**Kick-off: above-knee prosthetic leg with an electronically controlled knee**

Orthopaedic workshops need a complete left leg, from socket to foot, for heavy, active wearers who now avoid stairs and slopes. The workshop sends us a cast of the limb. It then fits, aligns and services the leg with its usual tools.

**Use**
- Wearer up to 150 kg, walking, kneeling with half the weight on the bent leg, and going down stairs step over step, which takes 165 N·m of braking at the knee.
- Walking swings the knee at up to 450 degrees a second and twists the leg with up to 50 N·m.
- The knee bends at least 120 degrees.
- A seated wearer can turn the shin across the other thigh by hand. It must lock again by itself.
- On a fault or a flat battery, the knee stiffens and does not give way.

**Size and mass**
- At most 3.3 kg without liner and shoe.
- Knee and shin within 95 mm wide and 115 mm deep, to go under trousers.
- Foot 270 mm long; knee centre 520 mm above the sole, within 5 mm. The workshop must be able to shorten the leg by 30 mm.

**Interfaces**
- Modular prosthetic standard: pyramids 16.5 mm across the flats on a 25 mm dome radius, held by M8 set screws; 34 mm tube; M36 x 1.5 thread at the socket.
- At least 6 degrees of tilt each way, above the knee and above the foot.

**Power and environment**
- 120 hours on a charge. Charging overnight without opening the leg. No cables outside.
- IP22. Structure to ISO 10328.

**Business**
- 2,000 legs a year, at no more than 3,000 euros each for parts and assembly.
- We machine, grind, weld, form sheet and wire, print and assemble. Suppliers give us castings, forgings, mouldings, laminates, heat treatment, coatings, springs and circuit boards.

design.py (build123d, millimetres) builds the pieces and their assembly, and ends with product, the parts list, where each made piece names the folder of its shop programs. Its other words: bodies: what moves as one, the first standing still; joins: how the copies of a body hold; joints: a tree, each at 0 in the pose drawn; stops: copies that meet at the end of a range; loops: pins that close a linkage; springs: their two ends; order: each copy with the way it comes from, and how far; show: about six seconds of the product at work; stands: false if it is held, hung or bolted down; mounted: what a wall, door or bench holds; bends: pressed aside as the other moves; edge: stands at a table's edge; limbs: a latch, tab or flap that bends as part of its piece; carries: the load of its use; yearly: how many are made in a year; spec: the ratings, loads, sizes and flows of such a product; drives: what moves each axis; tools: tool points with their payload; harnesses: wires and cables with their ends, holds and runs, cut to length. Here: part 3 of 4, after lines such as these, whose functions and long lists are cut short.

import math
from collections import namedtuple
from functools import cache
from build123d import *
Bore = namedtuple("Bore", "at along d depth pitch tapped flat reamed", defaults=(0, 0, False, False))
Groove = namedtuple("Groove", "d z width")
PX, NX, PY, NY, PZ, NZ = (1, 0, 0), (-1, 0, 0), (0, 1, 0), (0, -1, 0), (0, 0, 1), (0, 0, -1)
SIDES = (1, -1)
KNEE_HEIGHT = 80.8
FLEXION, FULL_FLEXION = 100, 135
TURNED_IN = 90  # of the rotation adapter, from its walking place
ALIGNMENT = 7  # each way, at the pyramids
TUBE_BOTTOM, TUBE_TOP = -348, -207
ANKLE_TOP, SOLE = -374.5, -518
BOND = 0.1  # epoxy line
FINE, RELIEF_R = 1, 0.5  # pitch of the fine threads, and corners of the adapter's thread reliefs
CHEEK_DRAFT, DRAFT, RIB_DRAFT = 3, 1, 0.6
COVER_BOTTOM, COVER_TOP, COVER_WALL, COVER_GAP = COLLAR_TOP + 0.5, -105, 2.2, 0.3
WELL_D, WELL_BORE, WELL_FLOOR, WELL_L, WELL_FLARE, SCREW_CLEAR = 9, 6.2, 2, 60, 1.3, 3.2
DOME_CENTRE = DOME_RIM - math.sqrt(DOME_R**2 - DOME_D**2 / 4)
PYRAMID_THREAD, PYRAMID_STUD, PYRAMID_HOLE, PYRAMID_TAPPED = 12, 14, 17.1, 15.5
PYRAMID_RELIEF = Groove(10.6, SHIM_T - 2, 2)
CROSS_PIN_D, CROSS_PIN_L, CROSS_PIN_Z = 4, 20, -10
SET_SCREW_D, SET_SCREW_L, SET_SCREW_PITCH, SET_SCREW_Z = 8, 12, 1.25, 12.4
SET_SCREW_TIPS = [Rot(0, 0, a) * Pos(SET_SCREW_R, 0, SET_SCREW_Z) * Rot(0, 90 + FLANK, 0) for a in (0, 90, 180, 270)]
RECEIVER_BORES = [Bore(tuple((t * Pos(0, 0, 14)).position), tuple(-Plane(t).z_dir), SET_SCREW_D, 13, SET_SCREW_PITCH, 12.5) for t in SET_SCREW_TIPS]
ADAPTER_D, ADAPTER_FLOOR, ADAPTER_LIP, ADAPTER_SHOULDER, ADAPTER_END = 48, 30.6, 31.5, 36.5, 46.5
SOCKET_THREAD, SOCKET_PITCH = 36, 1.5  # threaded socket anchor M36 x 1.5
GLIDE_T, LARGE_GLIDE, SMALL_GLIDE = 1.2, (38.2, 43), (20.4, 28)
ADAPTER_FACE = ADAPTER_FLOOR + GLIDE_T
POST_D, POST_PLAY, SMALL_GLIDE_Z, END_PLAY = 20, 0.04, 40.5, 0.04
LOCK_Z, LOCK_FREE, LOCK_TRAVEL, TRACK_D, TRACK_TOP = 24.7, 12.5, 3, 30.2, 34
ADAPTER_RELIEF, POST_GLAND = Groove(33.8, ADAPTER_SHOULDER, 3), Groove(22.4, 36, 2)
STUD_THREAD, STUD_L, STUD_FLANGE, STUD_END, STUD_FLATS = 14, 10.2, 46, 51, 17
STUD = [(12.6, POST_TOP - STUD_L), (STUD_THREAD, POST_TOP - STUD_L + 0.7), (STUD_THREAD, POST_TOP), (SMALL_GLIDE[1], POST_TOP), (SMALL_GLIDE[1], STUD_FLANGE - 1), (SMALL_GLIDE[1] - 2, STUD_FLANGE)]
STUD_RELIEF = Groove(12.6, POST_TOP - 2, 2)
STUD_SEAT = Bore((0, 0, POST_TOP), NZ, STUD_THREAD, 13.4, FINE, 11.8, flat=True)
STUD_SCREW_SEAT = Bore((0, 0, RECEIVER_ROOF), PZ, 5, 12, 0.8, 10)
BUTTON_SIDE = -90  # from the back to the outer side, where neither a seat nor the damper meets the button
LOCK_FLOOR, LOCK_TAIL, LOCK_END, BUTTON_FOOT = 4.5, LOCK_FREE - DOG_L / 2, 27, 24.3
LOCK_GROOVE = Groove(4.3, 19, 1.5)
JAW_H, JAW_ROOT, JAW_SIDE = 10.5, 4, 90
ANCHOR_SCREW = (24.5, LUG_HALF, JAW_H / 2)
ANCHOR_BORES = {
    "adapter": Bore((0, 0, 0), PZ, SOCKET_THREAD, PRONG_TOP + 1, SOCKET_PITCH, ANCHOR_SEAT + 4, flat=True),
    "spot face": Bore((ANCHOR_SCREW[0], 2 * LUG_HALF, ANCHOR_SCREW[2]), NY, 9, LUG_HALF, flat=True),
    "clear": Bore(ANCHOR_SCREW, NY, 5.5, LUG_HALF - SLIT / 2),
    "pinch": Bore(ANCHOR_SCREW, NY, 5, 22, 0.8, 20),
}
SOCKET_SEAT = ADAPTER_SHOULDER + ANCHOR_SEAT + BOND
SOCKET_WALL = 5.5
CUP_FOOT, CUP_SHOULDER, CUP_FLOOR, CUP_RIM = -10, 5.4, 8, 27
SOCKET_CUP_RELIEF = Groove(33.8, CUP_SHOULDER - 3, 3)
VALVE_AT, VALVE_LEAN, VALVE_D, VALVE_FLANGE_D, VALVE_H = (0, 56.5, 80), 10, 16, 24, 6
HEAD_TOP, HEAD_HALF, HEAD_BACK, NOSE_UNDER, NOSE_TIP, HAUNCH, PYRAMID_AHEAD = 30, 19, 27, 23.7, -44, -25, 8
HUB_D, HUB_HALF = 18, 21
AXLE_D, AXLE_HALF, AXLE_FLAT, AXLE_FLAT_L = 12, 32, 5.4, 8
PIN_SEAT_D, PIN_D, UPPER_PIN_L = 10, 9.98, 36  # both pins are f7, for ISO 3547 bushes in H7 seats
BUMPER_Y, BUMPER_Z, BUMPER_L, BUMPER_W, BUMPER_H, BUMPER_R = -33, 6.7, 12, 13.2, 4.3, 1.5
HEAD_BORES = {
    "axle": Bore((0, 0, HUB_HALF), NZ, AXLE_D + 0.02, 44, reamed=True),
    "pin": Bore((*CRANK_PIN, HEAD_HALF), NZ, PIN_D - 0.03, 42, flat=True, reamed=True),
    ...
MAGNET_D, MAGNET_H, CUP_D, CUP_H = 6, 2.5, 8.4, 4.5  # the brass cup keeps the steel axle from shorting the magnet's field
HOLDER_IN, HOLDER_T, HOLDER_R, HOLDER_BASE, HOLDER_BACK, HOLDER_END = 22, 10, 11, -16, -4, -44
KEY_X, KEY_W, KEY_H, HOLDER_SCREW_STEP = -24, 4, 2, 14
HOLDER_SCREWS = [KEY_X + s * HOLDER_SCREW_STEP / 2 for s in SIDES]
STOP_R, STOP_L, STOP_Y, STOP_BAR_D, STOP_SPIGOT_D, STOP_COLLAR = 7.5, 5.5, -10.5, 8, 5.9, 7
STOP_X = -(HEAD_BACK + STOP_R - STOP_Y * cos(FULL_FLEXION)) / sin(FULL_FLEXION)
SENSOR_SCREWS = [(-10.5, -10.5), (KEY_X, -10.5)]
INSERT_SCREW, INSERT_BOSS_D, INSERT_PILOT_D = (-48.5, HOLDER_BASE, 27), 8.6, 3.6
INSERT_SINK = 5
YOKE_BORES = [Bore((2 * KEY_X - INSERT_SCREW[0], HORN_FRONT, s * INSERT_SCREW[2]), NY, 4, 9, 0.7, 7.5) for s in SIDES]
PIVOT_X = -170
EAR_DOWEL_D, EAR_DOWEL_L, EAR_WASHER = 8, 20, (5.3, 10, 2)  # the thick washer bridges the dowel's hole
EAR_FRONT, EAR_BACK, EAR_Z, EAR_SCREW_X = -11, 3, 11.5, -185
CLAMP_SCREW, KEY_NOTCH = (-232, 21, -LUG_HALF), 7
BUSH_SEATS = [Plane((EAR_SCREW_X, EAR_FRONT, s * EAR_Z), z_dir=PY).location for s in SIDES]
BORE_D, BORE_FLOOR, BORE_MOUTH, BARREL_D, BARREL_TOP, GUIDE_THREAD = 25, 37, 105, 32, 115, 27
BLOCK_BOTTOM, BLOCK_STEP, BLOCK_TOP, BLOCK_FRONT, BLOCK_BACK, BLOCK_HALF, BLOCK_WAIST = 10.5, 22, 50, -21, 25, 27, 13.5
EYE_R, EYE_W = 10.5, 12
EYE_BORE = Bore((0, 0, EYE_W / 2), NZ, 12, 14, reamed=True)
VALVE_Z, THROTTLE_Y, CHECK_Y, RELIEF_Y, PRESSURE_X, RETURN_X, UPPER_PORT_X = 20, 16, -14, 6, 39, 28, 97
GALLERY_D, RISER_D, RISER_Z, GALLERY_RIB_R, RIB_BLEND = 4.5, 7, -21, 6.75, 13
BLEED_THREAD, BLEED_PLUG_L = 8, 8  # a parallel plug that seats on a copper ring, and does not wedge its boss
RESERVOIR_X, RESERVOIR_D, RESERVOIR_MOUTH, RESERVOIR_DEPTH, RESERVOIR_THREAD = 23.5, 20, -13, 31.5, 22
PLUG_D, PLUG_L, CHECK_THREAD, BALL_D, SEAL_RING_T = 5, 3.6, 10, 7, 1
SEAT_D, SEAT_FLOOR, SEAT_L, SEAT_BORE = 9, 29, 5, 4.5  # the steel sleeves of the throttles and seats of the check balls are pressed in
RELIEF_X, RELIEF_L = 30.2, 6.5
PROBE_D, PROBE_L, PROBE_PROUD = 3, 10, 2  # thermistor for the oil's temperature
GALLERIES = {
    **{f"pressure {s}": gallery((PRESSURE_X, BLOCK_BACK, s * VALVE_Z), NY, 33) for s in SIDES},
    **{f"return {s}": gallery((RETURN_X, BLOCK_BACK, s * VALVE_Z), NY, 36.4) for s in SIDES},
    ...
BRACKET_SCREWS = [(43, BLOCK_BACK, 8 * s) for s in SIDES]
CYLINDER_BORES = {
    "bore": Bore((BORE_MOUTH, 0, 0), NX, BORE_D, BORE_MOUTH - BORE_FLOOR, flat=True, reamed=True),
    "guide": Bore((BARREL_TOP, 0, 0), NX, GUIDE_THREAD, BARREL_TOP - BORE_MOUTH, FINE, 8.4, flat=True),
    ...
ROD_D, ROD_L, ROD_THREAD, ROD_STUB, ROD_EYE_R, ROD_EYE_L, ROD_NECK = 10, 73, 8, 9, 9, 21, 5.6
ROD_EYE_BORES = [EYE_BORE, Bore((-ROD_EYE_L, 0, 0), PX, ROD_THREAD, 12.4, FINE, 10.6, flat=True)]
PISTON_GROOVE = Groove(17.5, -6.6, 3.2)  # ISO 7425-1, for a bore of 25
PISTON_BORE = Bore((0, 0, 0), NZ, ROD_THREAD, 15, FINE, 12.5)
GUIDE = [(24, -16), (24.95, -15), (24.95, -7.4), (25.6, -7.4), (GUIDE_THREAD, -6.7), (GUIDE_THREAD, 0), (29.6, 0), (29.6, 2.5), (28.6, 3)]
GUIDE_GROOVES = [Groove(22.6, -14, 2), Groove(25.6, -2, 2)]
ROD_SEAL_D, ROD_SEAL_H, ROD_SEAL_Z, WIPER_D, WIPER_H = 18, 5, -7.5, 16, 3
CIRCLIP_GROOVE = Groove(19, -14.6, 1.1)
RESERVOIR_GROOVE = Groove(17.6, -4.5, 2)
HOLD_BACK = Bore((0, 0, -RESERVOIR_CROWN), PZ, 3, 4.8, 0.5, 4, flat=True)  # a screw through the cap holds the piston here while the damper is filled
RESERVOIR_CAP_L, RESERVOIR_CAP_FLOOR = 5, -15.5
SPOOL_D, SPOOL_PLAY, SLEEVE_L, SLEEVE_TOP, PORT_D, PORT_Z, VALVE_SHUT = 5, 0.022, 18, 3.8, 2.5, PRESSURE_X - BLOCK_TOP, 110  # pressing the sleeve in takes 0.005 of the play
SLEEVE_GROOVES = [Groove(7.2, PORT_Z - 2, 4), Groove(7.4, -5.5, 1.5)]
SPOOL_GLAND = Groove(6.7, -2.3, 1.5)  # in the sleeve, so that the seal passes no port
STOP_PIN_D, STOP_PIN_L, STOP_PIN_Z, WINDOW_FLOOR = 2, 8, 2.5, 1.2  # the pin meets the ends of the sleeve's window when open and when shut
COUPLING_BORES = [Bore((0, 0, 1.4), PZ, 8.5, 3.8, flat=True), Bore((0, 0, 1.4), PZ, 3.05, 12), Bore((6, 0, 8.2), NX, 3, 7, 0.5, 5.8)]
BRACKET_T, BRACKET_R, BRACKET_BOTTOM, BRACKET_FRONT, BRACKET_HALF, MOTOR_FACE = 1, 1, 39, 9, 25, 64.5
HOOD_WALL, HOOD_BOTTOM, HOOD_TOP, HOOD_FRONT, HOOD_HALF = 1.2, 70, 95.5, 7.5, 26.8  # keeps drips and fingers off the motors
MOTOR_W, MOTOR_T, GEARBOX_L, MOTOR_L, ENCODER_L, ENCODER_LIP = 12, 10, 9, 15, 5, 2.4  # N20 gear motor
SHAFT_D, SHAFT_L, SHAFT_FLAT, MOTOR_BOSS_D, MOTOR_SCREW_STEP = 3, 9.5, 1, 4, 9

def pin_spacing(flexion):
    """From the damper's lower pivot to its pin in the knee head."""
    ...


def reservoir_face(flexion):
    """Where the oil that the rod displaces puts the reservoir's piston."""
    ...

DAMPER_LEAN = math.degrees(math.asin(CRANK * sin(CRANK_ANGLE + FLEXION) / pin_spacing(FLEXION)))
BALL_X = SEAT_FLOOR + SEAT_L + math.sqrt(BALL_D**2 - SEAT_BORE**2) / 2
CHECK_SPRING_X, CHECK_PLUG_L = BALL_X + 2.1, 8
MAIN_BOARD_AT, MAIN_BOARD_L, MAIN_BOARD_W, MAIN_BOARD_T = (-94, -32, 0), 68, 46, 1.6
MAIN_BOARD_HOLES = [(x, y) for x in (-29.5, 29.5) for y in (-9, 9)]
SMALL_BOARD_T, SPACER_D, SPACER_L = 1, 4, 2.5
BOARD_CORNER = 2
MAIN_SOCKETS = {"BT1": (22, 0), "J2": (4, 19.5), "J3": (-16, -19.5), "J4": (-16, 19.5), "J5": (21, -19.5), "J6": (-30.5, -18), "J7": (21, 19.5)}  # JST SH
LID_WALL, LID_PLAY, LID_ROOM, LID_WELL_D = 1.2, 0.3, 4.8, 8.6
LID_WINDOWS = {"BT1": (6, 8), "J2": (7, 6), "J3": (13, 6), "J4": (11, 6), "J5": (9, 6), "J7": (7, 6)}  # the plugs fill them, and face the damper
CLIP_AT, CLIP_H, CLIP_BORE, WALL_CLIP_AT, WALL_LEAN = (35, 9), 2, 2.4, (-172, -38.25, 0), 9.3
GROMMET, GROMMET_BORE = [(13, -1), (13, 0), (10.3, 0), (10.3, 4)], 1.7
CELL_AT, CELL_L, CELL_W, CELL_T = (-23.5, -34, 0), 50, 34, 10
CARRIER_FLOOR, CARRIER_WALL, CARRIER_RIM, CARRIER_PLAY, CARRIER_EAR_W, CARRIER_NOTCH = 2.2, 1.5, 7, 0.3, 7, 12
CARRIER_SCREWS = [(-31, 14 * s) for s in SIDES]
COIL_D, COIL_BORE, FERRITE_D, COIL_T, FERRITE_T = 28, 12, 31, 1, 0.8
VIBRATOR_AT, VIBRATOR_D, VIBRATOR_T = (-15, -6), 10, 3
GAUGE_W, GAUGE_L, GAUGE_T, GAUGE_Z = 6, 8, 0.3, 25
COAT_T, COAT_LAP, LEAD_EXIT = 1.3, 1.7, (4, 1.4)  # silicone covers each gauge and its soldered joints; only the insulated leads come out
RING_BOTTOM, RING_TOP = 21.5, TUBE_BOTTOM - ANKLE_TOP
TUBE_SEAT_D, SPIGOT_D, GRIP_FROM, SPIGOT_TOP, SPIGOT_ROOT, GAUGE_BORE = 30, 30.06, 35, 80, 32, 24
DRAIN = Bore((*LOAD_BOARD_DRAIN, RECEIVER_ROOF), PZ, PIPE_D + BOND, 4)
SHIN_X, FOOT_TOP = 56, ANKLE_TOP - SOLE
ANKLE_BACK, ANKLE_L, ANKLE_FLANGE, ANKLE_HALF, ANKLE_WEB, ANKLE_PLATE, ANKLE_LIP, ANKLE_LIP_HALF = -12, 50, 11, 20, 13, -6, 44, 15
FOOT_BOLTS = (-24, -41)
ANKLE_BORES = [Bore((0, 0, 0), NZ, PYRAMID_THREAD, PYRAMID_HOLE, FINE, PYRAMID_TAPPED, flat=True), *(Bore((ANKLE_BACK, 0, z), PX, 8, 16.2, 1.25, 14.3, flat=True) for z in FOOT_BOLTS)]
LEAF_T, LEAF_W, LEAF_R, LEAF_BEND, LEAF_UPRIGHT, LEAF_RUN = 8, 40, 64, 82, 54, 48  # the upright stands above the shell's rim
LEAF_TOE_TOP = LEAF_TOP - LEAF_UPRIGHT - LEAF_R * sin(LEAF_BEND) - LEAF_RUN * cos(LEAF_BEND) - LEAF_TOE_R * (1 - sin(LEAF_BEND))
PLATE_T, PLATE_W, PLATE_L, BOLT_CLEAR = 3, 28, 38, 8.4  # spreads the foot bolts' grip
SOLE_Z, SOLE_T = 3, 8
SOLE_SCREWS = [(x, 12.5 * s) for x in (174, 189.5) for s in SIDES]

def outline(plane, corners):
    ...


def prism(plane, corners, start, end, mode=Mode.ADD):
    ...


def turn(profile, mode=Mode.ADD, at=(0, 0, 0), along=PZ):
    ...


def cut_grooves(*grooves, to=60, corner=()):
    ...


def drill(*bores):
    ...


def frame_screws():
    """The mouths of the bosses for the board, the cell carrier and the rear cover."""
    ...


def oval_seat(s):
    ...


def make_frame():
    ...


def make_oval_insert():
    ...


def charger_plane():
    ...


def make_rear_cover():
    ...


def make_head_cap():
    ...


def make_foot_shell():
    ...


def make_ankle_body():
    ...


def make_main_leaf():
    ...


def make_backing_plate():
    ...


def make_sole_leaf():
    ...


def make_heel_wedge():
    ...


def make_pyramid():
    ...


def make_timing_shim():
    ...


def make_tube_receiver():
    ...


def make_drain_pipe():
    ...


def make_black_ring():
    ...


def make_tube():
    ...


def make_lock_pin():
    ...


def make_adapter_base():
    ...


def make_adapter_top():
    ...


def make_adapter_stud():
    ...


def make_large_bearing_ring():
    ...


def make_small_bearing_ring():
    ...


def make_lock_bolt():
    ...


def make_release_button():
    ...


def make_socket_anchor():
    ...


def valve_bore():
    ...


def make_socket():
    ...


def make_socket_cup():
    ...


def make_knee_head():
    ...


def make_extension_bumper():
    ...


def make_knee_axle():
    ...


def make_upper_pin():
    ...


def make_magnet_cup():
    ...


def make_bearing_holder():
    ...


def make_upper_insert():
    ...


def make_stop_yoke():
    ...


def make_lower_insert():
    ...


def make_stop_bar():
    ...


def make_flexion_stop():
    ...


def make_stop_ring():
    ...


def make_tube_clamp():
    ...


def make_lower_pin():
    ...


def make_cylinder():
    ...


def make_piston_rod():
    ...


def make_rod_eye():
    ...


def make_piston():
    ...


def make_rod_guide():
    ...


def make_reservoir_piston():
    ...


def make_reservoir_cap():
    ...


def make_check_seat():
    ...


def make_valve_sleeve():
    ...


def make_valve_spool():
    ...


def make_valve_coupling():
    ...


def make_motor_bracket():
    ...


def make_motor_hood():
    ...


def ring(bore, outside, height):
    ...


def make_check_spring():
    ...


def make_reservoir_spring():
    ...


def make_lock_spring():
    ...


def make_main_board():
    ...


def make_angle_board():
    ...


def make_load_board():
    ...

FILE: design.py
def lid_room():
    """Under the lid, between its screw wells, with the notch through which the tube's plug enters from below."""
    with BuildPart() as room:
        with BuildSketch():
            RectangleRounded(MAIN_BOARD_L + 2 * LID_PLAY, MAIN_BOARD_W + 2 * LID_PLAY, BOARD_CORNER + LID_PLAY)
        extrude(amount=LID_ROOM, taper=DRAFT)
        with BuildSketch():
            for x, y in MAIN_BOARD_HOLES:
                SlotCenterPoint((1.5 * x, y), (x, y), LID_WELL_D)
        extrude(amount=LID_ROOM, taper=-DRAFT, mode=Mode.SUBTRACT)
        x, y = MAIN_SOCKETS["J6"]
        prism(Plane.YZ, [(y - 3.9, 0), (y - 3.7, 3.4), (y + 3.7, 3.4), (y + 3.9, 0)], -MAIN_BOARD_L / 2 - 2, x)
    return room.part


def make_board_lid():
    top, grow = LID_ROOM + LID_WALL, LID_PLAY + LID_WALL
    with BuildPart() as lid:
        with BuildSketch():
            RectangleRounded(MAIN_BOARD_L + 2 * grow, MAIN_BOARD_W + 2 * grow, BOARD_CORNER + grow)
        extrude(amount=top, taper=DRAFT)
        add(lid_room(), mode=Mode.SUBTRACT)
        for at in MAIN_BOARD_HOLES:
            turn([(SCREW_CLEAR, 0), (SCREW_CLEAR, LID_WALL), (WELL_BORE, LID_WALL), (WELL_BORE + 0.2, top)], Mode.SUBTRACT, (*at, 0))
        for ref, size in LID_WINDOWS.items():
            with Locations((*MAIN_SOCKETS[ref], top)):
                Box(*size, 3 * LID_WALL, mode=Mode.SUBTRACT)
    return lid.part


def carrier_wall(grow, start, end, draft, mode):
    with BuildSketch(Plane.XY.offset(start)) as plan:
        RectangleRounded(CELL_L + 2 * grow, CELL_W + 2 * grow, 0.6 + grow)
    extrude(plan.sketch, end - start, taper=draft, mode=mode)


def make_cell_carrier():
    with BuildPart() as carrier:
        with BuildSketch():
            RectangleRounded(CELL_L + 5, CELL_W + 5, 3)
            for x, y in CARRIER_SCREWS:
                SlotCenterPoint((-CELL_L / 2, y), (x, y), CARRIER_EAR_W)
            with Locations(*CARRIER_SCREWS):
                Circle(SCREW_CLEAR / 2, mode=Mode.SUBTRACT)
        extrude(amount=-CARRIER_FLOOR)
        carrier_wall(CARRIER_PLAY + CARRIER_WALL, 0, CARRIER_RIM, DRAFT, Mode.ADD)
        carrier_wall(CARRIER_PLAY, 0, CARRIER_RIM, -DRAFT, Mode.SUBTRACT)
        notch = [(-CARRIER_NOTCH / 2, 0), (CARRIER_NOTCH / 2, 0), (CARRIER_NOTCH / 2 + 1, CARRIER_RIM), (-CARRIER_NOTCH / 2 - 1, CARRIER_RIM)]
        prism(Plane.YZ, notch, -CELL_L, 0, Mode.SUBTRACT)  # for the cell's leads
    return carrier.part


# ---- Bought parts


def hexagon(flats, z):
    with BuildSketch(Plane.XY.offset(z)) as sketch:
        RegularPolygon(flats / 2, 6, major_radius=False)
    return sketch.sketch


def screw(d, length, head, key=0):
    """The head is a turned profile; it has a hexagon socket, or without a key a cross recess."""
    top, tip = head[-1][1], min(0.12 * d, 0.6)
    with BuildPart() as part:
        turn([(d - 2 * tip, -length), (d, tip - length), *head])
        if key:
            extrude(hexagon(key, top), -0.55 * d, mode=Mode.SUBTRACT)
        else:
            with Locations(Pos(0, 0, top), Pos(0, 0, top) * Rot(0, 0, 90)):
                Box(d, 0.25 * d, 0.8 * d, mode=Mode.SUBTRACT)
    return part.part


def cap_screw(d, length):
    head, key = {3: (5.5, 2.5), 4: (7, 3), 5: (8.5, 4)}[d]  # ISO 4762
    return screw(d, length, [(d, 0), (head, 0), (head, 0.9 * d), (0.9 * head, d)], key)


def button_screw(d, length):
    return screw(d, length, [(d, 0), (1.9 * d, 0), (1.9 * d, 0.08 * d), (0.8 * d, 0.55 * d, -d)], {3: 2, 5: 3}[d])  # ISO 7380


def pan_screw(d, length):
    head = {1.6: 3.2, 2: 4, 2.9: 5.5, 4.2: 8}[d]  # ISO 7045, ISO 7049
    return screw(d, length, [(d, 0), (head, 0), (head, 0.4 * d), (0.6 * head, 0.8 * d)])


def set_screw(d, length):
    return screw(d, length, [(d, -0.05 * d), (0.9 * d, 0)], d / 2)  # ISO 4026


def countersunk_screw(d, length):
    return screw(d, length, [(d, -0.62 * d), (2.24 * d, 0)], 4)  # ISO 10642


def hexagon_bolt(d, length, flats, height):
    with BuildPart() as bolt:  # ISO 4017
        extrude(hexagon(flats, 0), height)
        turn([(flats, 0), (1.2 * flats, 0.8), (1.2 * flats, height - 0.8), (flats - 0.2, height)], Mode.INTERSECT)
        turn([(d - 1.2, -length), (d, 0.6 - length), (d, 0)])
    return bolt.part


def lock_nut(d, flats, height, top):
    with BuildPart() as part:  # ISO 7040
        extrude(hexagon(flats, 0), height)
        turn([(flats - 0.2, 0), (1.2 * flats, 0.7), (1.2 * flats, height - 0.7), (flats - 0.2, height)], Mode.INTERSECT)
        turn([(flats - 0.6, height), (flats - 2, top)])
        Hole(d / 2)
    return part.part


def dowel(d, length):
    with BuildPart() as pin:
        turn([(0.85 * d, 0), (d, 0.1 * d), (d, length - 0.1 * d), (0.85 * d, length)])
    return pin.part


def spring_pin(d, length, bore=0):
    with BuildPart() as pin:  # ISO 8752, as driven in
        add(dowel(d + 0.04, length))
        Hole(bore / 2 or 0.3 * d)
    return pin.part


def o_ring(bore, cord):
    with BuildPart() as seal:
        Torus((bore + cord) / 2, cord / 2)
    return seal.part


def ball(d):
    with BuildPart() as part:
        Sphere(d / 2)
    return part.part


def needle_cup(bore, length):
    with BuildPart() as cup:  # HK drawn cup, 4 larger than its shaft
        Cylinder(bore / 2 + 2, length)
        fillet(cup.edges().filter_by(GeomType.CIRCLE), 0.4)
        Cylinder(bore / 2 + 1.5, length - 1, mode=Mode.SUBTRACT)
        Hole(bore / 2 + 0.3)
    return cup.part


def needle_cage(bore, length):
    middle = bore / 2 + 0.75
    with BuildPart() as cage:
        Cylinder(middle + 0.4, length - 1.2)
        Hole(middle - 0.3)
        with PolarLocations(middle, round(3.2 * middle)):
            Cylinder(0.74, length - 2.2)
    return cage.part


def lip_seal(bore, outside, height):
    """As fitted; free, each lip stands 0.5 further out."""
    r, w = bore / 2, (outside - bore) / 2
    with BuildPart() as seal:
        revolve(outline(Plane.XZ, [(r + 0.1, 0), (r + w, 0), (r + w, height), (r + 0.7 * w, height), (r + w / 2, height / 2), (r + 0.3 * w, height), (r, height)]), Axis.Z)
    return seal.part


def circlip():
    with BuildPart() as clip:  # DIN 472, for a bore of 18
        add(ring(15, CIRCLIP_GROOVE.d, 1))
        Box(CIRCLIP_GROOVE.d, 4, 2, align=(Align.MIN, Align.CENTER, Align.CENTER), mode=Mode.SUBTRACT)
    return clip.part


def motor_case():
    with BuildPart() as case:
        with BuildSketch():
            RectangleRounded(MOTOR_T, MOTOR_W, 0.5)
        extrude(amount=GEARBOX_L)
        with BuildSketch(Plane.XY.offset(GEARBOX_L)):
            Circle(MOTOR_W / 2 - 0.1)
            Rectangle(MOTOR_T, MOTOR_W, mode=Mode.INTERSECT)
        extrude(amount=MOTOR_L)
        with BuildSketch(Plane.XY.offset(GEARBOX_L + MOTOR_L)):
            with Locations((0, -ENCODER_LIP / 2)):
                RectangleRounded(MOTOR_T, MOTOR_W + ENCODER_LIP, 3)
        extrude(amount=ENCODER_L)
        turn([(MOTOR_BOSS_D, -0.7), (MOTOR_BOSS_D, 0)])
        drill(Bore((0, 0, -1), PZ, SHAFT_D + 0.04, 7, flat=True), *(Bore((0, s * MOTOR_SCREW_STEP / 2, 0), PZ, 1.6, 2.8, flat=True) for s in SIDES))
    return case.part


def motor_shaft():
    with BuildPart() as shaft:
        turn([(SHAFT_D - 0.4, -SHAFT_L), (SHAFT_D, 0.2 - SHAFT_L), (SHAFT_D, 6)])
        with Locations((SHAFT_FLAT, 0, -1)):
            Box(1, SHAFT_D, SHAFT_L, align=(Align.MIN, Align.CENTER, Align.MAX), mode=Mode.SUBTRACT)
    return shaft.part


def cell():
    with BuildPart() as part:
        Box(CELL_L, CELL_W, CELL_T, align=(Align.CENTER, Align.CENTER, Align.MIN))
        fillet(part.edges().filter_by(Axis.X), 2)
    return part.part


def charging_coil():
    with BuildPart() as coil:
        turn([(COIL_D, 0), (COIL_D, COIL_T), (FERRITE_D, COIL_T), (FERRITE_D, COIL_T + FERRITE_T)])
        cut_grooves(Groove(COIL_BORE - 2, 0, COIL_T), to=COIL_BORE)  # round the core that the charger's magnet holds
    return coil.part


def strain_gauge():
    with BuildPart() as gauge:
        add(ring(GAUGE_BORE - 2 * GAUGE_T, GAUGE_BORE, GAUGE_L))
        Box(GAUGE_BORE, GAUGE_W, GAUGE_L, align=(Align.MIN, Align.CENTER, Align.MIN), mode=Mode.INTERSECT)
        with Locations((GAUGE_BORE / 2 - GAUGE_T + 0.05, 0, GAUGE_L - 1)):
            Box(COAT_T, *LEAD_EXIT, align=(Align.MAX, Align.CENTER, Align.CENTER))
    return gauge.part


def gauge_coat():
    with BuildPart() as coat:
        with Locations((0, 0, -COAT_LAP)):
            add(ring(GAUGE_BORE - 2 * COAT_T, GAUGE_BORE, GAUGE_L + 2 * COAT_LAP))
            Box(GAUGE_BORE, GAUGE_W + 2 * COAT_LAP, GAUGE_BORE, align=(Align.MIN, Align.CENTER, Align.MIN), mode=Mode.INTERSECT)
        add(strain_gauge(), mode=Mode.SUBTRACT)
    return coat.part


def grommet():
    with BuildPart() as part:
        turn(GROMMET)
        Hole(GROMMET_BORE / 2)
    return part.part


def cable_clip():
    with BuildPart() as clip:
        prism(Plane.YZ, [(-4, 0), (4, 0), (4, 0.8), (2, 0.8), (2, 2 * CLIP_H, 1.5), (-2, 2 * CLIP_H, 1.5), (-2, 0.8), (-4, 0.8)], -2.5, 2.5)
        drill(Bore((-3, 0, CLIP_H), PX, CLIP_BORE, 6, flat=True))
    return clip.part


# ---- Places


def seat(at, out, x=None):
    """A place whose Z points along out."""
    return (Plane(at, x, out) if x else Plane(at, z_dir=out)).location


def spot(place, x=0, y=0, z=0):
    return [round(v, 3) for v in (place * Pos(x, y, z)).position]


def way(place, along=PZ):
    return [round(v, 6) for v in (place * Pos(*along)).position - place.position]


SHIN = Pos(0, 0, KNEE_HEIGHT)
KNEE_HEAD = SHIN * Rot(0, 0, FLEXION)
THIGH = KNEE_HEAD * seat((HEAD_TOP, -PYRAMID_AHEAD, 0), PX, PY)
ANCHOR = THIGH * Pos(0, 0, ADAPTER_SHOULDER) * Rot(0, 0, JAW_SIDE)
SOCKET = THIGH * Pos(0, 0, SOCKET_SEAT)
VALVE = SOCKET * seat(VALVE_AT, -Vector(valve_bore().along))
ADAPTER = THIGH * Rot(0, 0, BUTTON_SIDE)
LOCK_AXIS = ADAPTER * seat((0, 0, LOCK_Z), PX, PZ)
DAMPER = SHIN * Pos(PIVOT_X, 0, 0) * Rot(0, 0, DAMPER_LEAN)
EYE = DAMPER * Pos(pin_spacing(FLEXION), 0, 0)
ROD_FOOT = EYE * seat((-ROD_EYE_L - ROD_L, 0, 0), PX, PY)
BARREL_MOUTH = DAMPER * seat((BARREL_TOP, 0, 0), PX, PY)
RESERVOIR = DAMPER * seat((RESERVOIR_X, 0, 0), PY, PX)
FILLER = DAMPER * seat((RESERVOIR_X, BLOCK_BACK, 0), PY)
BLEEDER = DAMPER * seat(CYLINDER_BORES["bleeding"].at, PX)
PROBE = DAMPER * seat(CYLINDER_BORES["probe"].at, NZ, PX) * Pos(0, 0, -PROBE_PROUD)
THROTTLES = [DAMPER * seat((0, THROTTLE_Y, s * VALVE_Z), PX, NY) for s in SIDES]  # flexion, extension
CHECKS = [DAMPER * seat((0, CHECK_Y, s * VALVE_Z), PX, NY) for s in SIDES]
PLUGS = [DAMPER * seat(plug_seat.at, plug_seat.along) for plug_seat, _ in GALLERIES.values()]
SPOOLS = [place * Pos(0, 0, BLOCK_TOP) for place in THROTTLES]
CLIPS = [DAMPER * seat((*CLIP_AT, s * BLOCK_HALF), (0, 0, s), PX) for s in SIDES]
WALL_CLIP = SHIN * Pos(WALL_CLIP_AT) * Rot(0, 0, -WALL_LEAN) * seat((0, 0, 0), PY, PX)
OUTWARD = [SHIN * seat((0, 0, 0), (0, 0, s), (s, 0, 0)) for s in SIDES]
EARS = [SHIN * place * Pos(0, 0, EAR_BACK - EAR_FRONT) for place in BUSH_SEATS]
MAIN_BOARD = SHIN * seat(MAIN_BOARD_AT, PY, PX)
ANGLE_SENSOR = SHIN * seat((0, 0, AXLE_HALF + SPACER_L + SMALL_BOARD_T), NZ, PX)
CARRIER = SHIN * seat(CELL_AT, NY, PX)
VIBRATOR = CARRIER * seat((*VIBRATOR_AT, -CARRIER_FLOOR), NZ, PX)
COIL = SHIN * charger_plane().location * seat((0, 0, -COVER_WALL), NZ, PX)
ANKLE_SEAT = SHIN * seat((ANKLE_TOP, 0, 0), PX, NY)
GAUGES = [ANKLE_SEAT * Pos(0, 0, GAUGE_Z) * Rot(0, 0, angle) for angle in (0, 180)]
FOOT = ANKLE_SEAT * Pos(-SHIN_X, 0, -FOOT_TOP)
PYRAMIDS = [THIGH, ANKLE_SEAT * Rot(0, 0, 90)]
ALIGNMENT_SCREWS = [pyramid * tip * Pos(0, 0, SET_SCREW_L) for pyramid in (THIGH, ANKLE_SEAT) for tip in SET_SCREW_TIPS]
TAPPING_SCREWS = [SHIN * seat(at, PY) * Pos(0, 0, grip) for bosses, grip in zip(frame_screws(), (MAIN_BOARD_T + LID_WALL, CARRIER_FLOOR, WELL_FLOOR)) for at in bosses]


def middle(groove):
    return Pos(0, 0, groove.z + groove.width / 2)


if __name__ == "__main__":
    oval_insert, upper_insert, lower_insert = make_oval_insert(), make_upper_insert(), make_lower_insert()
    pyramid, shim, bumper, holder = make_pyramid(), make_timing_shim(), make_extension_bumper(), make_bearing_holder()
    spool, check_spring, flexion_stop = make_valve_spool(), make_check_spring(), make_flexion_stop()
    sleeve, coupling, check_seat, stop_ring = make_valve_sleeve(), make_valve_coupling(), make_check_seat(), make_stop_ring()
    assembly = Compound(children=[
        SOCKET * make_socket(),  # Socket-1
        SOCKET * make_socket_cup(),  # Socket cup-1
        VALVE * screw(VALVE_D - BOND, SOCKET_WALL + 1, [(VALVE_D - BOND, 0), (VALVE_FLANGE_D, 0), (VALVE_FLANGE_D, 2), (VALVE_D, 3), (VALVE_D - 2, VALVE_H)], 3),  # Socket valve-1
        ANCHOR * make_socket_anchor(),  # Socket anchor-1
        ANCHOR * seat(ANCHOR_SCREW, PY) * cap_screw(5, 16),  # Clamp screw-1
        ADAPTER * Rot(0, 0, -TURNED_IN) * make_adapter_top(),  # Adapter top-1
        ADAPTER * make_adapter_base(),  # Adapter base-1
        THIGH * make_adapter_stud(),  # Adapter stud-1
        THIGH * Pos(0, 0, STUD_FLANGE) * cap_screw(5, 25),  # Stud screw-1
        THIGH * Pos(0, 0, ADAPTER_FLOOR) * make_large_bearing_ring(),  # Large bearing ring-1
        THIGH * Pos(0, 0, SMALL_GLIDE_Z) * make_small_bearing_ring(),  # Small bearing ring-1
        THIGH * Pos(0, 0, ADAPTER_FLOOR + GLIDE_T / 2) * o_ring(43, 1.5),  # Adapter seal-1
        THIGH * middle(POST_GLAND) * o_ring(19.7, 1.5),  # Stud seal-1
        LOCK_AXIS * make_lock_bolt(),  # Lock bolt-1
        LOCK_AXIS * middle(LOCK_GROOVE) * o_ring(4.2, 1),  # Lock seal-1
        ADAPTER * Pos(LOCK_FREE, 0) * make_lock_pin(),  # Lock pin-1
        LOCK_AXIS * Pos(0, 0, LOCK_FLOOR) * make_lock_spring(),  # Lock spring-1
        LOCK_AXIS * make_release_button(),  # Release button-1
        *[place * pyramid for place in PYRAMIDS],  # Pyramid
        *[place * shim for place in PYRAMIDS],  # Timing shim
        *[place * seat((0, -CROSS_PIN_L / 2, CROSS_PIN_Z), PY) * spring_pin(CROSS_PIN_D, CROSS_PIN_L) for place in PYRAMIDS],  # Cross pin
        *[place * set_screw(SET_SCREW_D, SET_SCREW_L) for place in ALIGNMENT_SCREWS],  # Alignment screw
        KNEE_HEAD * make_knee_head(),  # Knee head-1
        KNEE_HEAD * make_head_cap(),  # Head cap-1
        *[KNEE_HEAD * seat((NOSE_UNDER, BUMPER_Y, s * BUMPER_Z), PX, PY) * bumper for s in SIDES],  # Extension bumper
        KNEE_HEAD * make_knee_axle(),  # Knee axle-1
        KNEE_HEAD * seat((-AXLE_FLAT - 6, 0, 0), NX) * set_screw(5, 6),  # Axle screw-1
        KNEE_HEAD * Pos(0, 0, AXLE_HALF) * make_magnet_cup(),  # Magnet cup-1
        KNEE_HEAD * Pos(0, 0, AXLE_HALF - MAGNET_H) * ring(0, MAGNET_D, MAGNET_H),  # Angle magnet-1
        EYE * make_upper_pin(),  # Upper pin-1
        *[side * Pos(0, 0, HUB_HALF) * ring(AXLE_D + 0.2, HUB_D - 0.2, HOLDER_IN - HUB_HALF - 0.05) for side in OUTWARD],  # Thrust washer
        *[side * Pos(0, 0, HEAD_HALF) * ring(HUB_D - 0.5, HUB_D + 6, 4) for side in OUTWARD],  # Dust seal
        *[SHIN * Pos(0, 0, z) * holder for z in (HOLDER_IN, -HOLDER_IN - HOLDER_T)],  # Bearing holder
        *[side * Pos(0, 0, HOLDER_IN + HOLDER_T / 2) * needle_cup(AXLE_D, HOLDER_T) for side in OUTWARD],  # Knee bearing cup
        *[side * Pos(0, 0, HOLDER_IN + HOLDER_T / 2) * needle_cage(AXLE_D, HOLDER_T) for side in OUTWARD],  # Knee bearing needles
        *[SHIN * seat((x, HOLDER_BACK, s * (HOLDER_IN + HOLDER_T / 2)), PY) * cap_screw(5, 20) for s in SIDES for x in HOLDER_SCREWS],  # Holder screw
        SHIN * Pos(STOP_X, STOP_Y) * make_stop_bar(),  # Stop bar-1
        *[SHIN * Pos(STOP_X, STOP_Y, s * (STOP_COLLAR + STOP_L / 2)) * flexion_stop for s in SIDES],  # Flexion stop
        *[SHIN * Pos(STOP_X, STOP_Y, s * (STOP_COLLAR + STOP_L + HOLDER_IN) / 2) * stop_ring for s in SIDES],  # Stop ring
        SHIN * make_frame(),  # Frame-1
        SHIN * make_rear_cover(),  # Rear cover-1
        *[SHIN * oval_seat(s) * oval_insert for s in SIDES],  # Oval insert
        *[Pos(KEY_X, 0, 0) * side * upper_insert for side in OUTWARD],  # Upper insert
        *[SHIN * seat((*INSERT_SCREW[:2], s * INSERT_SCREW[2]), PY) * Pos(0, 0, -INSERT_SINK) * pan_screw(4.2, 25) for s in SIDES],  # Insert screw
        SHIN * make_stop_yoke(),  # Stop yoke-1
        *[SHIN * seat((b.at[0], HOLDER_BASE - INSERT_SINK, b.at[2]), PY) * cap_screw(4, 20) for b in YOKE_BORES],  # Yoke screw
        *[SHIN * place * lower_insert for place in BUSH_SEATS],  # Lower insert
        SHIN * make_tube_clamp(),  # Tube clamp-1
        SHIN * seat((TUBE_TOP, 0, 0), PX) * grommet(),  # Lead grommet-1
        SHIN * seat(CLAMP_SCREW, NZ) * cap_screw(5, 16),  # Clamp screw-2
        *[place * Pos(0, 0, -EAR_DOWEL_L - 0.4) * spring_pin(EAR_DOWEL_D, EAR_DOWEL_L, 5.3) for place in EARS],  # Ear dowel
        *[place * ring(*EAR_WASHER) for place in EARS],  # Ear washer
        *[place * Pos(0, 0, EAR_WASHER[2]) * cap_screw(5, 30) for place in EARS],  # Ear screw
        SHIN * Pos(PIVOT_X, 0, 0) * make_lower_pin(),  # Lower pin-1
        *[SHIN * seat((PIVOT_X, EAR_BACK, s * EAR_Z), PY) * cap_screw(4, 12) for s in SIDES],  # Pin screw
        *[place * Pos(0, 0, -EYE_W / 2) * ring(PIN_SEAT_D + 0.02, EYE_BORE.d + 0.04, EYE_W) for place in (EYE, DAMPER)],  # Eye bush
        DAMPER * make_cylinder(),  # Cylinder-1
        *[place * dowel(PLUG_D + 0.06, PLUG_L) for place in PLUGS],  # Gallery plug
        DAMPER * seat((RELIEF_X, RELIEF_Y, VALVE_Z), PX) * dowel(GALLERY_D + 0.06, RELIEF_L),  # Relief insert-1
        BLEEDER * ring(8.2, 11.5, SEAL_RING_T),  # Bleed ring-1
        BLEEDER * Pos(0, 0, SEAL_RING_T) * screw(BLEED_THREAD, BLEED_PLUG_L, [(BLEED_THREAD, 0), (12, 0), (12, 3)], 4),  # Bleed plug-1
        PROBE * dowel(PROBE_D, PROBE_L),  # Oil thermistor-1
        FILLER * ring(5.1, 9, SEAL_RING_T),  # Fill ring-1
        FILLER * Pos(0, 0, SEAL_RING_T) * button_screw(5, 6),  # Fill screw-1
        EYE * make_rod_eye(),  # Rod eye-1
        ROD_FOOT * make_piston_rod(),  # Piston rod-1
        ROD_FOOT * make_piston(),  # Piston-1
        ROD_FOOT * Pos(0, 0, PISTON_GROOVE.z + 0.1) * ring(PISTON_GROOVE.d - 1, BORE_D, PISTON_GROOVE.width - 0.2),  # Piston ring-1
        BARREL_MOUTH * make_rod_guide(),  # Rod guide-1
        BARREL_MOUTH * middle(GUIDE_GROOVES[0]) * o_ring(22.3, 1.5),  # Guide seal-1
        BARREL_MOUTH * seat((0, 0, ROD_SEAL_Z), NZ) * lip_seal(ROD_D, ROD_SEAL_D, ROD_SEAL_H),  # Rod seal-1
        BARREL_MOUTH * Pos(0, 0, CIRCLIP_GROOVE.z) * circlip(),  # Seal circlip-1
        BARREL_MOUTH * lip_seal(ROD_D, WIPER_D + 0.2, WIPER_H),  # Wiper-1
        RESERVOIR * Pos(0, 0, reservoir_face(FLEXION)) * make_reservoir_piston(),  # Reservoir piston-1
        RESERVOIR * Pos(0, 0, reservoir_face(FLEXION)) * middle(RESERVOIR_GROOVE) * o_ring(17.3, 1.5),  # Reservoir seal-1
        RESERVOIR * Pos(0, 0, BLOCK_FRONT + RESERVOIR_CAP_FLOOR) * make_reservoir_spring(),  # Reservoir spring-1

        RESERVOIR * Pos(0, 0, BLOCK_FRONT) * make_reservoir_cap(),  # Reservoir cap-1
        *[place * Pos(0, 0, SEAT_FLOOR) * check_seat for place in CHECKS],  # Check seat
        *[place * Pos(0, 0, BALL_X) * ball(BALL_D) for place in CHECKS],  # Check ball
        *[place * Pos(0, 0, CHECK_SPRING_X) * check_spring for place in CHECKS],  # Check spring
        *[place * Pos(0, 0, BLOCK_TOP) * ring(10.2, 13.5, SEAL_RING_T) for place in CHECKS],  # Check ring
        *[place * Pos(0, 0, BLOCK_TOP + SEAL_RING_T) * screw(CHECK_THREAD, CHECK_PLUG_L, [(CHECK_THREAD, 0), (14, 0), (14, 3)], 5) for place in CHECKS],  # Check plug
        *[place * sleeve for place in SPOOLS],  # Valve sleeve
        *[place * middle(SLEEVE_GROOVES[1]) * o_ring(7.2, 1) for place in SPOOLS],  # Sleeve seal
        *[place * spool for place in SPOOLS],  # Valve spool
        *[place * middle(SPOOL_GLAND) * o_ring(4.85, 1) for place in SPOOLS],  # Spool seal
        *[place * seat((-2, 0, STOP_PIN_Z), PX) * spring_pin(STOP_PIN_D, STOP_PIN_L) for place in SPOOLS],  # Stop pin
        *[place * coupling for place in SPOOLS],  # Valve coupling
        *[place * seat((SHAFT_FLAT + 4, 0, COUPLING_BORES[2].at[2]), PX) * set_screw(3, 4) for place in SPOOLS],  # Spool screw
        *[place * Pos(0, 0, MOTOR_FACE) * Rot(0, 0, 90) * motor_case() for place in THROTTLES],  # Valve motor
        *[place * Pos(0, 0, MOTOR_FACE) * motor_shaft() for place in THROTTLES],  # Valve motor shaft
        *[place * seat((s * MOTOR_SCREW_STEP / 2, 0, MOTOR_FACE - BRACKET_T), NZ) * pan_screw(1.6, 3) for place in THROTTLES for s in SIDES],  # Motor screw
        DAMPER * make_motor_bracket(),  # Motor bracket-1
        DAMPER * make_motor_hood(),  # Motor hood-1
        *[DAMPER * seat(at, PY) * Pos(0, 0, BRACKET_T + HOOD_WALL) * button_screw(3, 8) for at in BRACKET_SCREWS],  # Bracket screw
        MAIN_BOARD * make_main_board(),  # Main board-1
        MAIN_BOARD * Pos(0, 0, MAIN_BOARD_T) * make_board_lid(),  # Board lid-1
        CARRIER * make_cell_carrier(),  # Cell carrier-1
        CARRIER * cell(),  # Cell-1
        VIBRATOR * ring(0, VIBRATOR_D, VIBRATOR_T),  # Vibrator-1
        COIL * charging_coil(),  # Charging coil-1
        *[place * pan_screw(2.9, 9.5) for place in TAPPING_SCREWS],  # Tapping screw
        *[place * cable_clip() for place in (*CLIPS, WALL_CLIP)],  # Cable clip
        ANGLE_SENSOR * make_angle_board(),  # Angle board-1
        *[SHIN * Pos(*at, AXLE_HALF) * ring(2.2, SPACER_D, SPACER_L) for at in SENSOR_SCREWS],  # Sensor spacer
        *[SHIN * Pos(*at, AXLE_HALF + SPACER_L + SMALL_BOARD_T) * pan_screw(2, 8) for at in SENSOR_SCREWS],  # Sensor screw
        ANKLE_SEAT * Pos(0, 0, RING_TOP) * make_tube(),  # Tube-1
        ANKLE_SEAT * make_black_ring(),  # Black ring-1
        ANKLE_SEAT * make_tube_receiver(),  # Tube receiver-1
        *[place * strain_gauge() for place in GAUGES],  # Strain gauge
        *[place * gauge_coat() for place in GAUGES],  # Gauge coat
        ANKLE_SEAT * Pos(DRAIN.at) * make_drain_pipe(),  # Drain pipe-1
        ANKLE_SEAT * Pos(0, 0, SPIGOT_TOP - SMALL_BOARD_T) * make_load_board(),  # Load board-1
        ANKLE_SEAT * make_ankle_body(),  # Ankle body-1
        ANKLE_SEAT * seat((ANKLE_BACK - LEAF_T, 0, 0), NX, PZ) * make_backing_plate(),  # Backing plate-1
        *[ANKLE_SEAT * seat((ANKLE_BACK - LEAF_T - PLATE_T, 0, z), NX) * ring(8.4, 16, 1.6) for z in FOOT_BOLTS],  # Foot washer
        *[ANKLE_SEAT * seat((ANKLE_BACK - LEAF_T - PLATE_T - 1.6, 0, z), NX, PY) * hexagon_bolt(8, 25, 13, 5.3) for z in FOOT_BOLTS],  # Foot bolt
        FOOT * make_main_leaf(),  # Main leaf-1
        FOOT * Pos(0, 0, SOLE_Z) * make_sole_leaf(),  # Sole leaf-1
        *[FOOT * seat((*at, SOLE_Z + 0.08), NZ) * countersunk_screw(6, 20) for at in SOLE_SCREWS],  # Sole screw
        *[FOOT * Pos(*at, LEAF_TOE_TOP) * lock_nut(6, 10, 5.2, 7) for at in SOLE_SCREWS],  # Sole nut
        FOOT * make_heel_wedge(),  # Heel wedge-1
        FOOT * make_foot_shell(),  # Foot shell-1
    ])


# ---- Product


def copies(name, *numbers):
    return [f"{name}-{n}" for n in numbers or (1, 2)]


def firsts(*names):
    return [f"{name}-1" for name in names]


def tapped(*bores):
    return [{"male": False, "d": b.d, "pitch": b.pitch, "from": list(b.at), "to": list(Vector(b.at) + Vector(b.along) * b.tapped)} for b in bores if b.pitch]


def threaded(d, start, end, pitch=FINE):
    return [{"male": True, "d": d, "pitch": pitch, "from": [0, 0, start], "to": [0, 0, end]}]


ALU, TITANIUM, STAINLESS, HARD = "aluminium 7075-T6", "titanium Ti-6Al-4V", "stainless steel 303", "stainless steel 420"
FRAME_PAINT, BRIGHT, BLACK = "#6f675e paint", "stainless steel", "#232226 anodised aluminium"
# material, finish, threads
MADE = {
    "Socket": ("PETG", "#26262a plastic"),
    "Socket anchor": (ALU, "aluminium", tapped(*ANCHOR_BORES.values())),
    "Socket cup": (ALU, "aluminium", threaded(SOCKET_THREAD, CUP_FOOT, SOCKET_CUP_RELIEF.z, SOCKET_PITCH)),
    "Adapter top": (HARD, BRIGHT, threaded(SOCKET_THREAD, ADAPTER_END, ADAPTER_SHOULDER + ADAPTER_RELIEF.width, SOCKET_PITCH)),
    "Adapter base": (HARD, BRIGHT, tapped(STUD_SEAT, STUD_SCREW_SEAT, *RECEIVER_BORES)),
    "Adapter stud": (HARD, BRIGHT, threaded(STUD_THREAD, STUD[0][1], STUD_RELIEF.z)),
    "Large bearing ring": ("phosphor bronze", "bronze"),
    "Small bearing ring": ("phosphor bronze", "bronze"),
    "Lock bolt": (STAINLESS, BRIGHT),
    "Lock pin": (HARD, BRIGHT),
    "Lock spring": ("spring steel", "steel"),
    "Release button": (STAINLESS, "chrome"),
    "Pyramid": (HARD, BRIGHT, threaded(PYRAMID_THREAD, -PYRAMID_STUD, PYRAMID_RELIEF.z)),
    "Timing shim": ("stainless spring steel 301", BRIGHT),
    "Knee head": (ALU, "aluminium", tapped(*HEAD_BORES.values())),
    "Head cap": ("PC-ABS", "#666c7a plastic"),
    "Extension bumper": ("TPU", "#666c7a plastic"),
    "Knee axle": ("bearing steel 100Cr6", "steel"),
    "Upper pin": (HARD, BRIGHT),
    "Magnet cup": ("brass C360", "brass"),
    "Bearing holder": (ALU, "aluminium"),
    "Stop bar": (HARD, BRIGHT),
    "Flexion stop": ("TPU", "black rubber"),
    "Stop ring": (HARD, BRIGHT),
    "Frame": ("PPS-GF40", FRAME_PAINT),
    "Rear cover": ("PC-ABS", FRAME_PAINT),
    "Oval insert": ("TPU", "#17171f plastic"),
    "Upper insert": (ALU, "aluminium"),
    "Stop yoke": (ALU, "aluminium"),
    "Lower insert": (ALU, "aluminium"),
    "Tube clamp": (ALU, "aluminium"),
    "Lower pin": (HARD, BRIGHT),
    "Cylinder": (ALU, "#5b5e62 anodised aluminium", tapped(*CYLINDER_BORES.values())),
    "Rod eye": (STAINLESS, BRIGHT, tapped(*ROD_EYE_BORES)),
    "Piston rod": (HARD, "chrome", threaded(ROD_THREAD, -ROD_STUB, -2) + threaded(ROD_THREAD, ROD_L + ROD_STUB, ROD_L + 2)),
    "Piston": ("phosphor bronze", "bronze", tapped(PISTON_BORE)),
    "Rod guide": ("phosphor bronze", "bronze", threaded(GUIDE_THREAD, GUIDE[3][1], GUIDE_GROOVES[1].z)),
    "Reservoir piston": (ALU, "aluminium", tapped(HOLD_BACK)),
    "Reservoir spring": ("spring steel", "steel"),
    "Reservoir cap": (ALU, "aluminium", threaded(RESERVOIR_THREAD, RESERVOIR_CAP_L, 0)),
    "Check spring": ("stainless steel 304", BRIGHT),
    "Check seat": (STAINLESS, BRIGHT),
    "Valve sleeve": (HARD, BRIGHT),
    "Valve spool": (HARD, BRIGHT),
    "Valve coupling": ("brass C360", "brass"),
    "Motor bracket": ("stainless steel 304", BRIGHT),
    "Motor hood": ("PC-ABS", "black plastic"),
    "Main board": ("FR4", "green plastic"),
    "Board lid": ("PC-ABS V0", "black plastic"),
    "Angle board": ("FR4", "green plastic"),
    "Load board": ("FR4", "green plastic"),
    "Cell carrier": ("PC-ABS V0", "black plastic"),
    "Tube": (ALU, "#cdbfa5 anodised aluminium"),
    "Black ring": ("acetal (POM)", "black plastic"),
    "Tube receiver": (TITANIUM, "chrome", tapped(*RECEIVER_BORES)),
    "Drain pipe": ("stainless steel 304", BRIGHT),
    "Ankle body": (ALU, BLACK, tapped(*ANKLE_BORES)),
    "Backing plate": (ALU, BLACK),
    "Main leaf": ("spring steel", "#232226 paint"),
    "Sole leaf": (ALU, BLACK),
    "Heel wedge": ("TPU", "grey rubber"),
    "Foot shell": ("TPU", "#c4906a plastic"),
}
GEAR_MOTOR = "micro metal gear motor N20, 3 V 0.5 W, 200 rpm, 50:1, 0.55 A stalled, with Hall encoder and leads"
KNEE_BEARING = "drawn cup needle bearing HK1210, 12 x 16 x 10"
STANDARD = {
    "Clamp screw": "ISO4762 M5x16", "Holder screw": "ISO4762 M5x20", "Ear screw": "ISO4762 M5x30", "Pin screw": "ISO4762 M4x12",
    "Alignment screw": "ISO4026 M8x12", "Axle screw": "ISO4026 M5x6", "Spool screw": "ISO4026 M3x4", "Fill screw": "ISO7380 M5x6", "Bracket screw": "ISO7380 M3x8",
    "Motor screw": "ISO7045 M1.6x3", "Sensor screw": "ISO7045 M2x8", "Tapping screw": "TAPPING 2.9x9.5", "Sole screw": "ISO10642 M6x20", "Sole nut": "ISO7040 M6",
    "Foot bolt": "ISO4017 M8x25", "Foot washer": "ISO7089 M8", "Check ball": "BALL 7", "Insert screw": "TAPPING 4.2x25", "Stud screw": "ISO4762 M5x25", "Yoke screw": "ISO4762 M4x20",
}
O_RINGS = {"Adapter seal": "43x1.5", "Stud seal": "20x1.5", "Guide seal": "22x1.5", "Reservoir seal": "17x1.5", "Sleeve seal": "7x1", "Spool seal": "5x1", "Lock seal": "4x1"}
# name, material, finish, grams, threads
UNITS = {
    "Socket valve": ("suction socket expulsion valve, 16 mm", "ABS", "grey plastic", 6),
    "Cross pin": ("spring pin ISO 8752 4 x 20, stainless", "stainless spring steel 301", BRIGHT, 1.2),
    "Ear dowel": ("spring pin ISO 8752 8 x 20, stainless", "stainless spring steel 301", BRIGHT, 4.5),
    "Ear washer": ("thick washer 5.3 x 10 x 2, hardened stainless", "stainless steel 420", BRIGHT, 0.9),
    "Angle magnet": ("disc magnet 6 x 2.5, magnetised across, neodymium", "neodymium", "chrome", 0.5),
    "Thrust washer": ("PTFE washer 12 x 18 x 1", "PTFE", "white plastic", 0.3),
    "Dust seal": ("felt ring 17.5 x 24 x 4, oiled", "felt", "grey rubber", 0.2),
    "Knee bearing cup": (KNEE_BEARING, "case-hardened sheet steel", "steel", 2.5),
    "Knee bearing needles": (KNEE_BEARING, "bearing steel 100Cr6", "steel", 2.1),
    "Eye bush": ("plain bearing bush ISO 3547 10 x 12 x 12, PTFE on bronze, 140 MPa", "phosphor bronze", "bronze", 3.3),
    "Stop pin": ("spring pin ISO 8752 2 x 8, stainless", "stainless spring steel 301", BRIGHT, 0.13),
    "Relief insert": ("pressure relief insert 4.5 x 6.5, press-in, opens at 200 bar", "stainless steel", BRIGHT, 0.6),
    "Bleed plug": ("screw plug DIN908 M8x1, steel, hexagon socket 4", "mild steel S235", "zinc steel", 5, threaded(BLEED_THREAD, 0, -BLEED_PLUG_L)),
    "Bleed ring": ("copper sealing ring DIN 7603 8 x 11.5 x 1", "copper", "copper", 0.45),
    "Oil thermistor": ("NTC thermistor probe 3 x 10, 10 kohm, with leads", "epoxy", "black plastic", 0.15),
    "Gallery plug": ("expander sealing plug 5 x 3.6, 350 bar", "stainless steel", BRIGHT, 0.5),
    "Fill ring": ("copper sealing ring DIN 7603 5 x 9 x 1", "copper", "copper", 0.4),
    "Check ring": ("copper sealing ring DIN 7603 10 x 13.5 x 1", "copper", "copper", 0.6),
    "Check plug": ("screw plug DIN908 M10x1, steel, hexagon socket 5", "mild steel S235", "zinc steel", 7.4, threaded(CHECK_THREAD, 0, -CHECK_PLUG_L)),
    "Piston ring": ("PTFE piston seal 25 x 17.5 x 3.2 with NBR energiser", "PTFE on rubber NBR", "brown plastic", 1),
    "Rod seal": ("low-friction rod seal 10 x 18 x 5, PTFE u-cup with NBR energiser, 350 bar", "PTFE on rubber NBR", "brown plastic", 1.2),
    "Wiper": ("rod wiper seal 10 x 16 x 3, press-in", "rubber NBR", "black rubber", 0.6),
    "Seal circlip": ("internal circlip DIN 472 18 x 1", "spring steel", "blackened steel", 0.7),
    "Valve motor": (GEAR_MOTOR, "steel", "steel", 11, tapped(*(Bore((0, s * MOTOR_SCREW_STEP / 2, 0), PZ, 1.6, 2.8, 0.35, 2.8) for s in SIDES))),
    "Valve motor shaft": (GEAR_MOTOR, "steel", "steel", 0.8),
    "Cell": ("lithium-ion cell 103450, 3.7 V 2.3 Ah, with protection circuit, thermistor and leads", "lithium-ion", "blue plastic", 40),
    "Vibrator": ("coin vibrator 10 x 3, 3 V 0.2 W, self-adhesive, with leads", "steel", "steel", 1),
    "Charging coil": ("Qi charging receiver coil 28 mm on ferrite, 24 uH, self-adhesive, with leads", "copper", "copper", 6),
    "Cable clip": ("self-adhesive cable clip for 1.7 to 2.5 mm", "PA6", "white plastic", 0.1),
    "Lead grommet": ("slit cable grommet for a hole of 10 and a cable of 1.7", "rubber NBR", "black rubber", 0.6),
    "Sensor spacer": ("spacer sleeve 2.2 x 4 x 2.5", "PA6", "white plastic", 0.03),
    "Strain gauge": ("foil strain gauge, full bridge 4 x 1000 ohm, with leads", "polyimide", "orange plastic", 0.02),
    "Gauge coat": ("silicone protective coating, neutral RTV, brushed on", "silicone", "white plastic", 0.12),
}
PIECES = {
    **{name: {"folder": name.lower().replace(" ", "_"), **dict(zip(("material", "finish", "threads"), entry))} for name, entry in MADE.items()},
    **{name: {"bought": size, "material": "stainless steel", "finish": BRIGHT} for name, size in STANDARD.items()},
    **{name: {"bought": f"ORING {size}", "material": "rubber NBR"} for name, size in O_RINGS.items()},
    **{name: dict(zip(("bought", "material", "finish", "grams", "threads"), entry)) for name, entry in UNITS.items()},
}
PIECES["Seal circlip"]["flexible"] = True

WEARER, OIL_BAR = 150, 200  # kilograms, and the pressure at which the damper's relief valve opens
VALVES = ("flexion valve", "extension valve")
UNDERFOOT = [*firsts("Sole leaf", "Heel wedge", "Foot shell"), *copies("Sole screw", 1, 2, 3, 4), *copies("Sole nut", 1, 2, 3, 4)]
BODIES = {
    "socket": firsts("Socket", "Socket cup", "Socket valve", "Socket anchor", "Clamp screw", "Adapter top", "Stud seal"),
    "adapter": firsts("Adapter base", "Adapter stud", "Stud screw", "Large bearing ring", "Small bearing ring", "Adapter seal", "Lock spring"),
    "lock": firsts("Lock bolt", "Lock seal", "Lock pin", "Release button"),
    "knee head": [*firsts("Knee head", "Pyramid", "Timing shim", "Cross pin", "Head cap", "Knee axle", "Axle screw", "Magnet cup", "Angle magnet", "Upper pin"),
                  *copies("Extension bumper"), *copies("Thrust washer"), *copies("Dust seal"), *copies("Knee bearing needles")],
    "shin": [*firsts("Frame", "Rear cover", "Stop bar", "Stop yoke", "Tube clamp", "Lead grommet", "Lower pin", "Main board", "Board lid", "Angle board", "Cell carrier", "Cell", "Vibrator", "Charging coil"),
             *(c for name in ("Oval insert", "Upper insert", "Lower insert", "Bearing holder", "Knee bearing cup", "Flexion stop", "Stop ring") for c in copies(name)),
             *(c for name in ("Insert screw", "Yoke screw", "Ear dowel", "Ear washer", "Ear screw", "Pin screw", "Sensor spacer", "Sensor screw") for c in copies(name)),
             *copies("Holder screw", 1, 2, 3, 4), *copies("Tapping screw", *range(1, 11)), "Clamp screw-2", "Cable clip-3"],
    "cylinder": [*firsts("Cylinder", "Fill ring", "Fill screw", "Rod guide", "Guide seal", "Rod seal", "Seal circlip", "Wiper", "Reservoir cap", "Reservoir spring", "Motor bracket"),
                 *firsts("Relief insert", "Bleed ring", "Bleed plug", "Oil thermistor", "Motor hood"),
                 *(c for name in ("Check seat", "Check ball", "Check spring", "Check ring", "Check plug", "Valve sleeve", "Sleeve seal", "Spool seal", "Valve motor", "Bracket screw", "Cable clip") for c in copies(name)),
                 *copies("Gallery plug", *range(1, len(PLUGS) + 1)), *copies("Motor screw", 1, 2, 3, 4), "Eye bush-2"],
    "rod": firsts("Piston rod", "Rod eye", "Piston", "Piston ring", "Eye bush"),
    "reservoir": firsts("Reservoir piston", "Reservoir seal"),
    **{name: [f"{piece}-{n}" for piece in ("Valve spool", "Stop pin", "Valve coupling", "Spool screw", "Valve motor shaft")] for n, name in enumerate(VALVES, 1)},
    "tube": [*firsts("Tube", "Black ring", "Tube receiver", "Drain pipe", "Load board"), *copies("Strain gauge"), *copies("Gauge coat")],
    "ankle": ["Pyramid-2", "Timing shim-2", "Cross pin-2", *copies("Foot washer"), *copies("Foot bolt"), *firsts("Ankle body", "Backing plate", "Main leaf"), *UNDERFOOT],
    **{f"alignment screw {n}": [f"Alignment screw-{n}"] for n in range(1, 9)},
}


def joint(name, kind, on, moves, place, travel=None, along=PZ, **more):
    return {"name": name, "type": kind, "on": on, "moves": moves, "at": spot(place), "axis": way(place, along), **({"range": travel} if travel else {}), **more}


# Degrees that the alignment screws are undone before a pyramid is tilted. The fitter undoes one and runs in the one opposite, an M8 x 16 beyond 3 degrees
BACKED_OFF = 1150


def pyramid_joint(name, on, moves, place, number):
    # A pyramid tilts and leans but cannot turn, and all four screws hold it
    return joint(name, "ball", on, moves, place * Pos(0, 0, DOME_CENTRE), {"tilt": [-ALIGNMENT, ALIGNMENT], "lean": [-ALIGNMENT, ALIGNMENT], "turn": [-1, 1]},
                 holds_by=[f"Alignment screw-{4 * number}", f"Pyramid-{number}"], after={f"alignment screw {4 * number - k}": BACKED_OFF for k in range(4)})


JOINTS = [
    joint("rotation", "hinge", "socket", "adapter", THIGH * Pos(0, 0, ADAPTER_FACE), holds_by="hand"),
    joint("lock", "slide", "adapter", "lock", LOCK_AXIS * Pos(0, 0, LOCK_FREE), [0, LOCK_TRAVEL], after={"rotation": -TURNED_IN}),
    pyramid_joint("upper pyramid", "adapter", "knee head", THIGH, 1),
    joint("knee", "hinge", "knee head", "shin", SHIN, [-FLEXION, FULL_FLEXION - FLEXION], NZ, holds_by="load"),  # the wearer moves it, and the oil behind a shut throttle holds it
    joint("damper pivot", "hinge", "shin", "cylinder", DAMPER),
    joint("damper stroke", "slide", "cylinder", "rod", BARREL_MOUTH, [pin_spacing(f) - pin_spacing(FLEXION) for f in (FULL_FLEXION, 0)]),
    joint("reservoir", "slide", "cylinder", "reservoir", RESERVOIR, [reservoir_face(f) - reservoir_face(FLEXION) for f in (FULL_FLEXION, 0)], holds_by="load"),  # the oil couples it to the rod
    *(joint(name, "hinge", "cylinder", name, place * Pos(0, 0, BLOCK_TOP), [0, VALVE_SHUT]) for name, place in zip(VALVES, THROTTLES)),
    joint("tube clamp", "hinge", "shin", "tube", SHIN * Pos(CLAMP_SCREW[0], 0, 0), [-180, 180], PX, holds_by=["Tube clamp-1", "Tube-1"]),
    pyramid_joint("lower pyramid", "tube", "ankle", ANKLE_SEAT, 2),
    *(joint(f"alignment screw {n}", "screw", "adapter" if n < 5 else "tube", f"alignment screw {n}", place, [0, BACKED_OFF], pitch=SET_SCREW_PITCH) for n, place in enumerate(ALIGNMENT_SCREWS, 1)),
]


def put(what, origin=None, travel=30):
    return {"put": [what] if isinstance(what, str) else what, **({"from": list(origin), "travel": travel} if origin else {})}


def group(name, *steps):
    return {"group": name, "steps": list(steps)}


UP, DOWN, BACK, FRONT = (way(DAMPER, v) for v in (PX, NX, PY, NY))
HIPWARD, KNEEWARD = way(THIGH), way(THIGH, NZ)
BOTH = ((1, PZ), (2, NZ))
# With both throttles open and the reservoir's piston held back, the damper is evacuated at the bleed plug and filled at the fill screw; the oil is no piece
# The upper inserts are bolted to the holders while these sit on the axle, and only then bonded into the frame, so that the bearings stay in line.
ORDER = [
    group("piston", put("Piston rod-1"), put("Piston-1", DOWN), put("Piston ring-1", DOWN)),
    group("guide", put("Rod guide-1"), put("Rod seal-1", DOWN), put("Seal circlip-1", DOWN), put("Guide seal-1", DOWN), put("Wiper-1", UP)),
    group("rod eye", put("Rod eye-1"), put("Eye bush-1", PZ)),
    group("reservoir piston", put("Reservoir piston-1"), put("Reservoir seal-1", BACK)),
    group("valve drive", put("Motor bracket-1"), *(put([f"Valve motor-{n}", f"Valve motor shaft-{n}"], UP) for n in (1, 2)), put(copies("Motor screw", 1, 2, 3, 4), DOWN),
          put(copies("Valve coupling"), DOWN), put(copies("Spool screw"), FRONT)),
    *(group(f"throttle {n}", put(f"Valve sleeve-{n}"), put(f"Sleeve seal-{n}", DOWN), put(f"Spool seal-{n}", UP), put(f"Valve spool-{n}", DOWN), put(f"Stop pin-{n}", FRONT)) for n in (1, 2)),
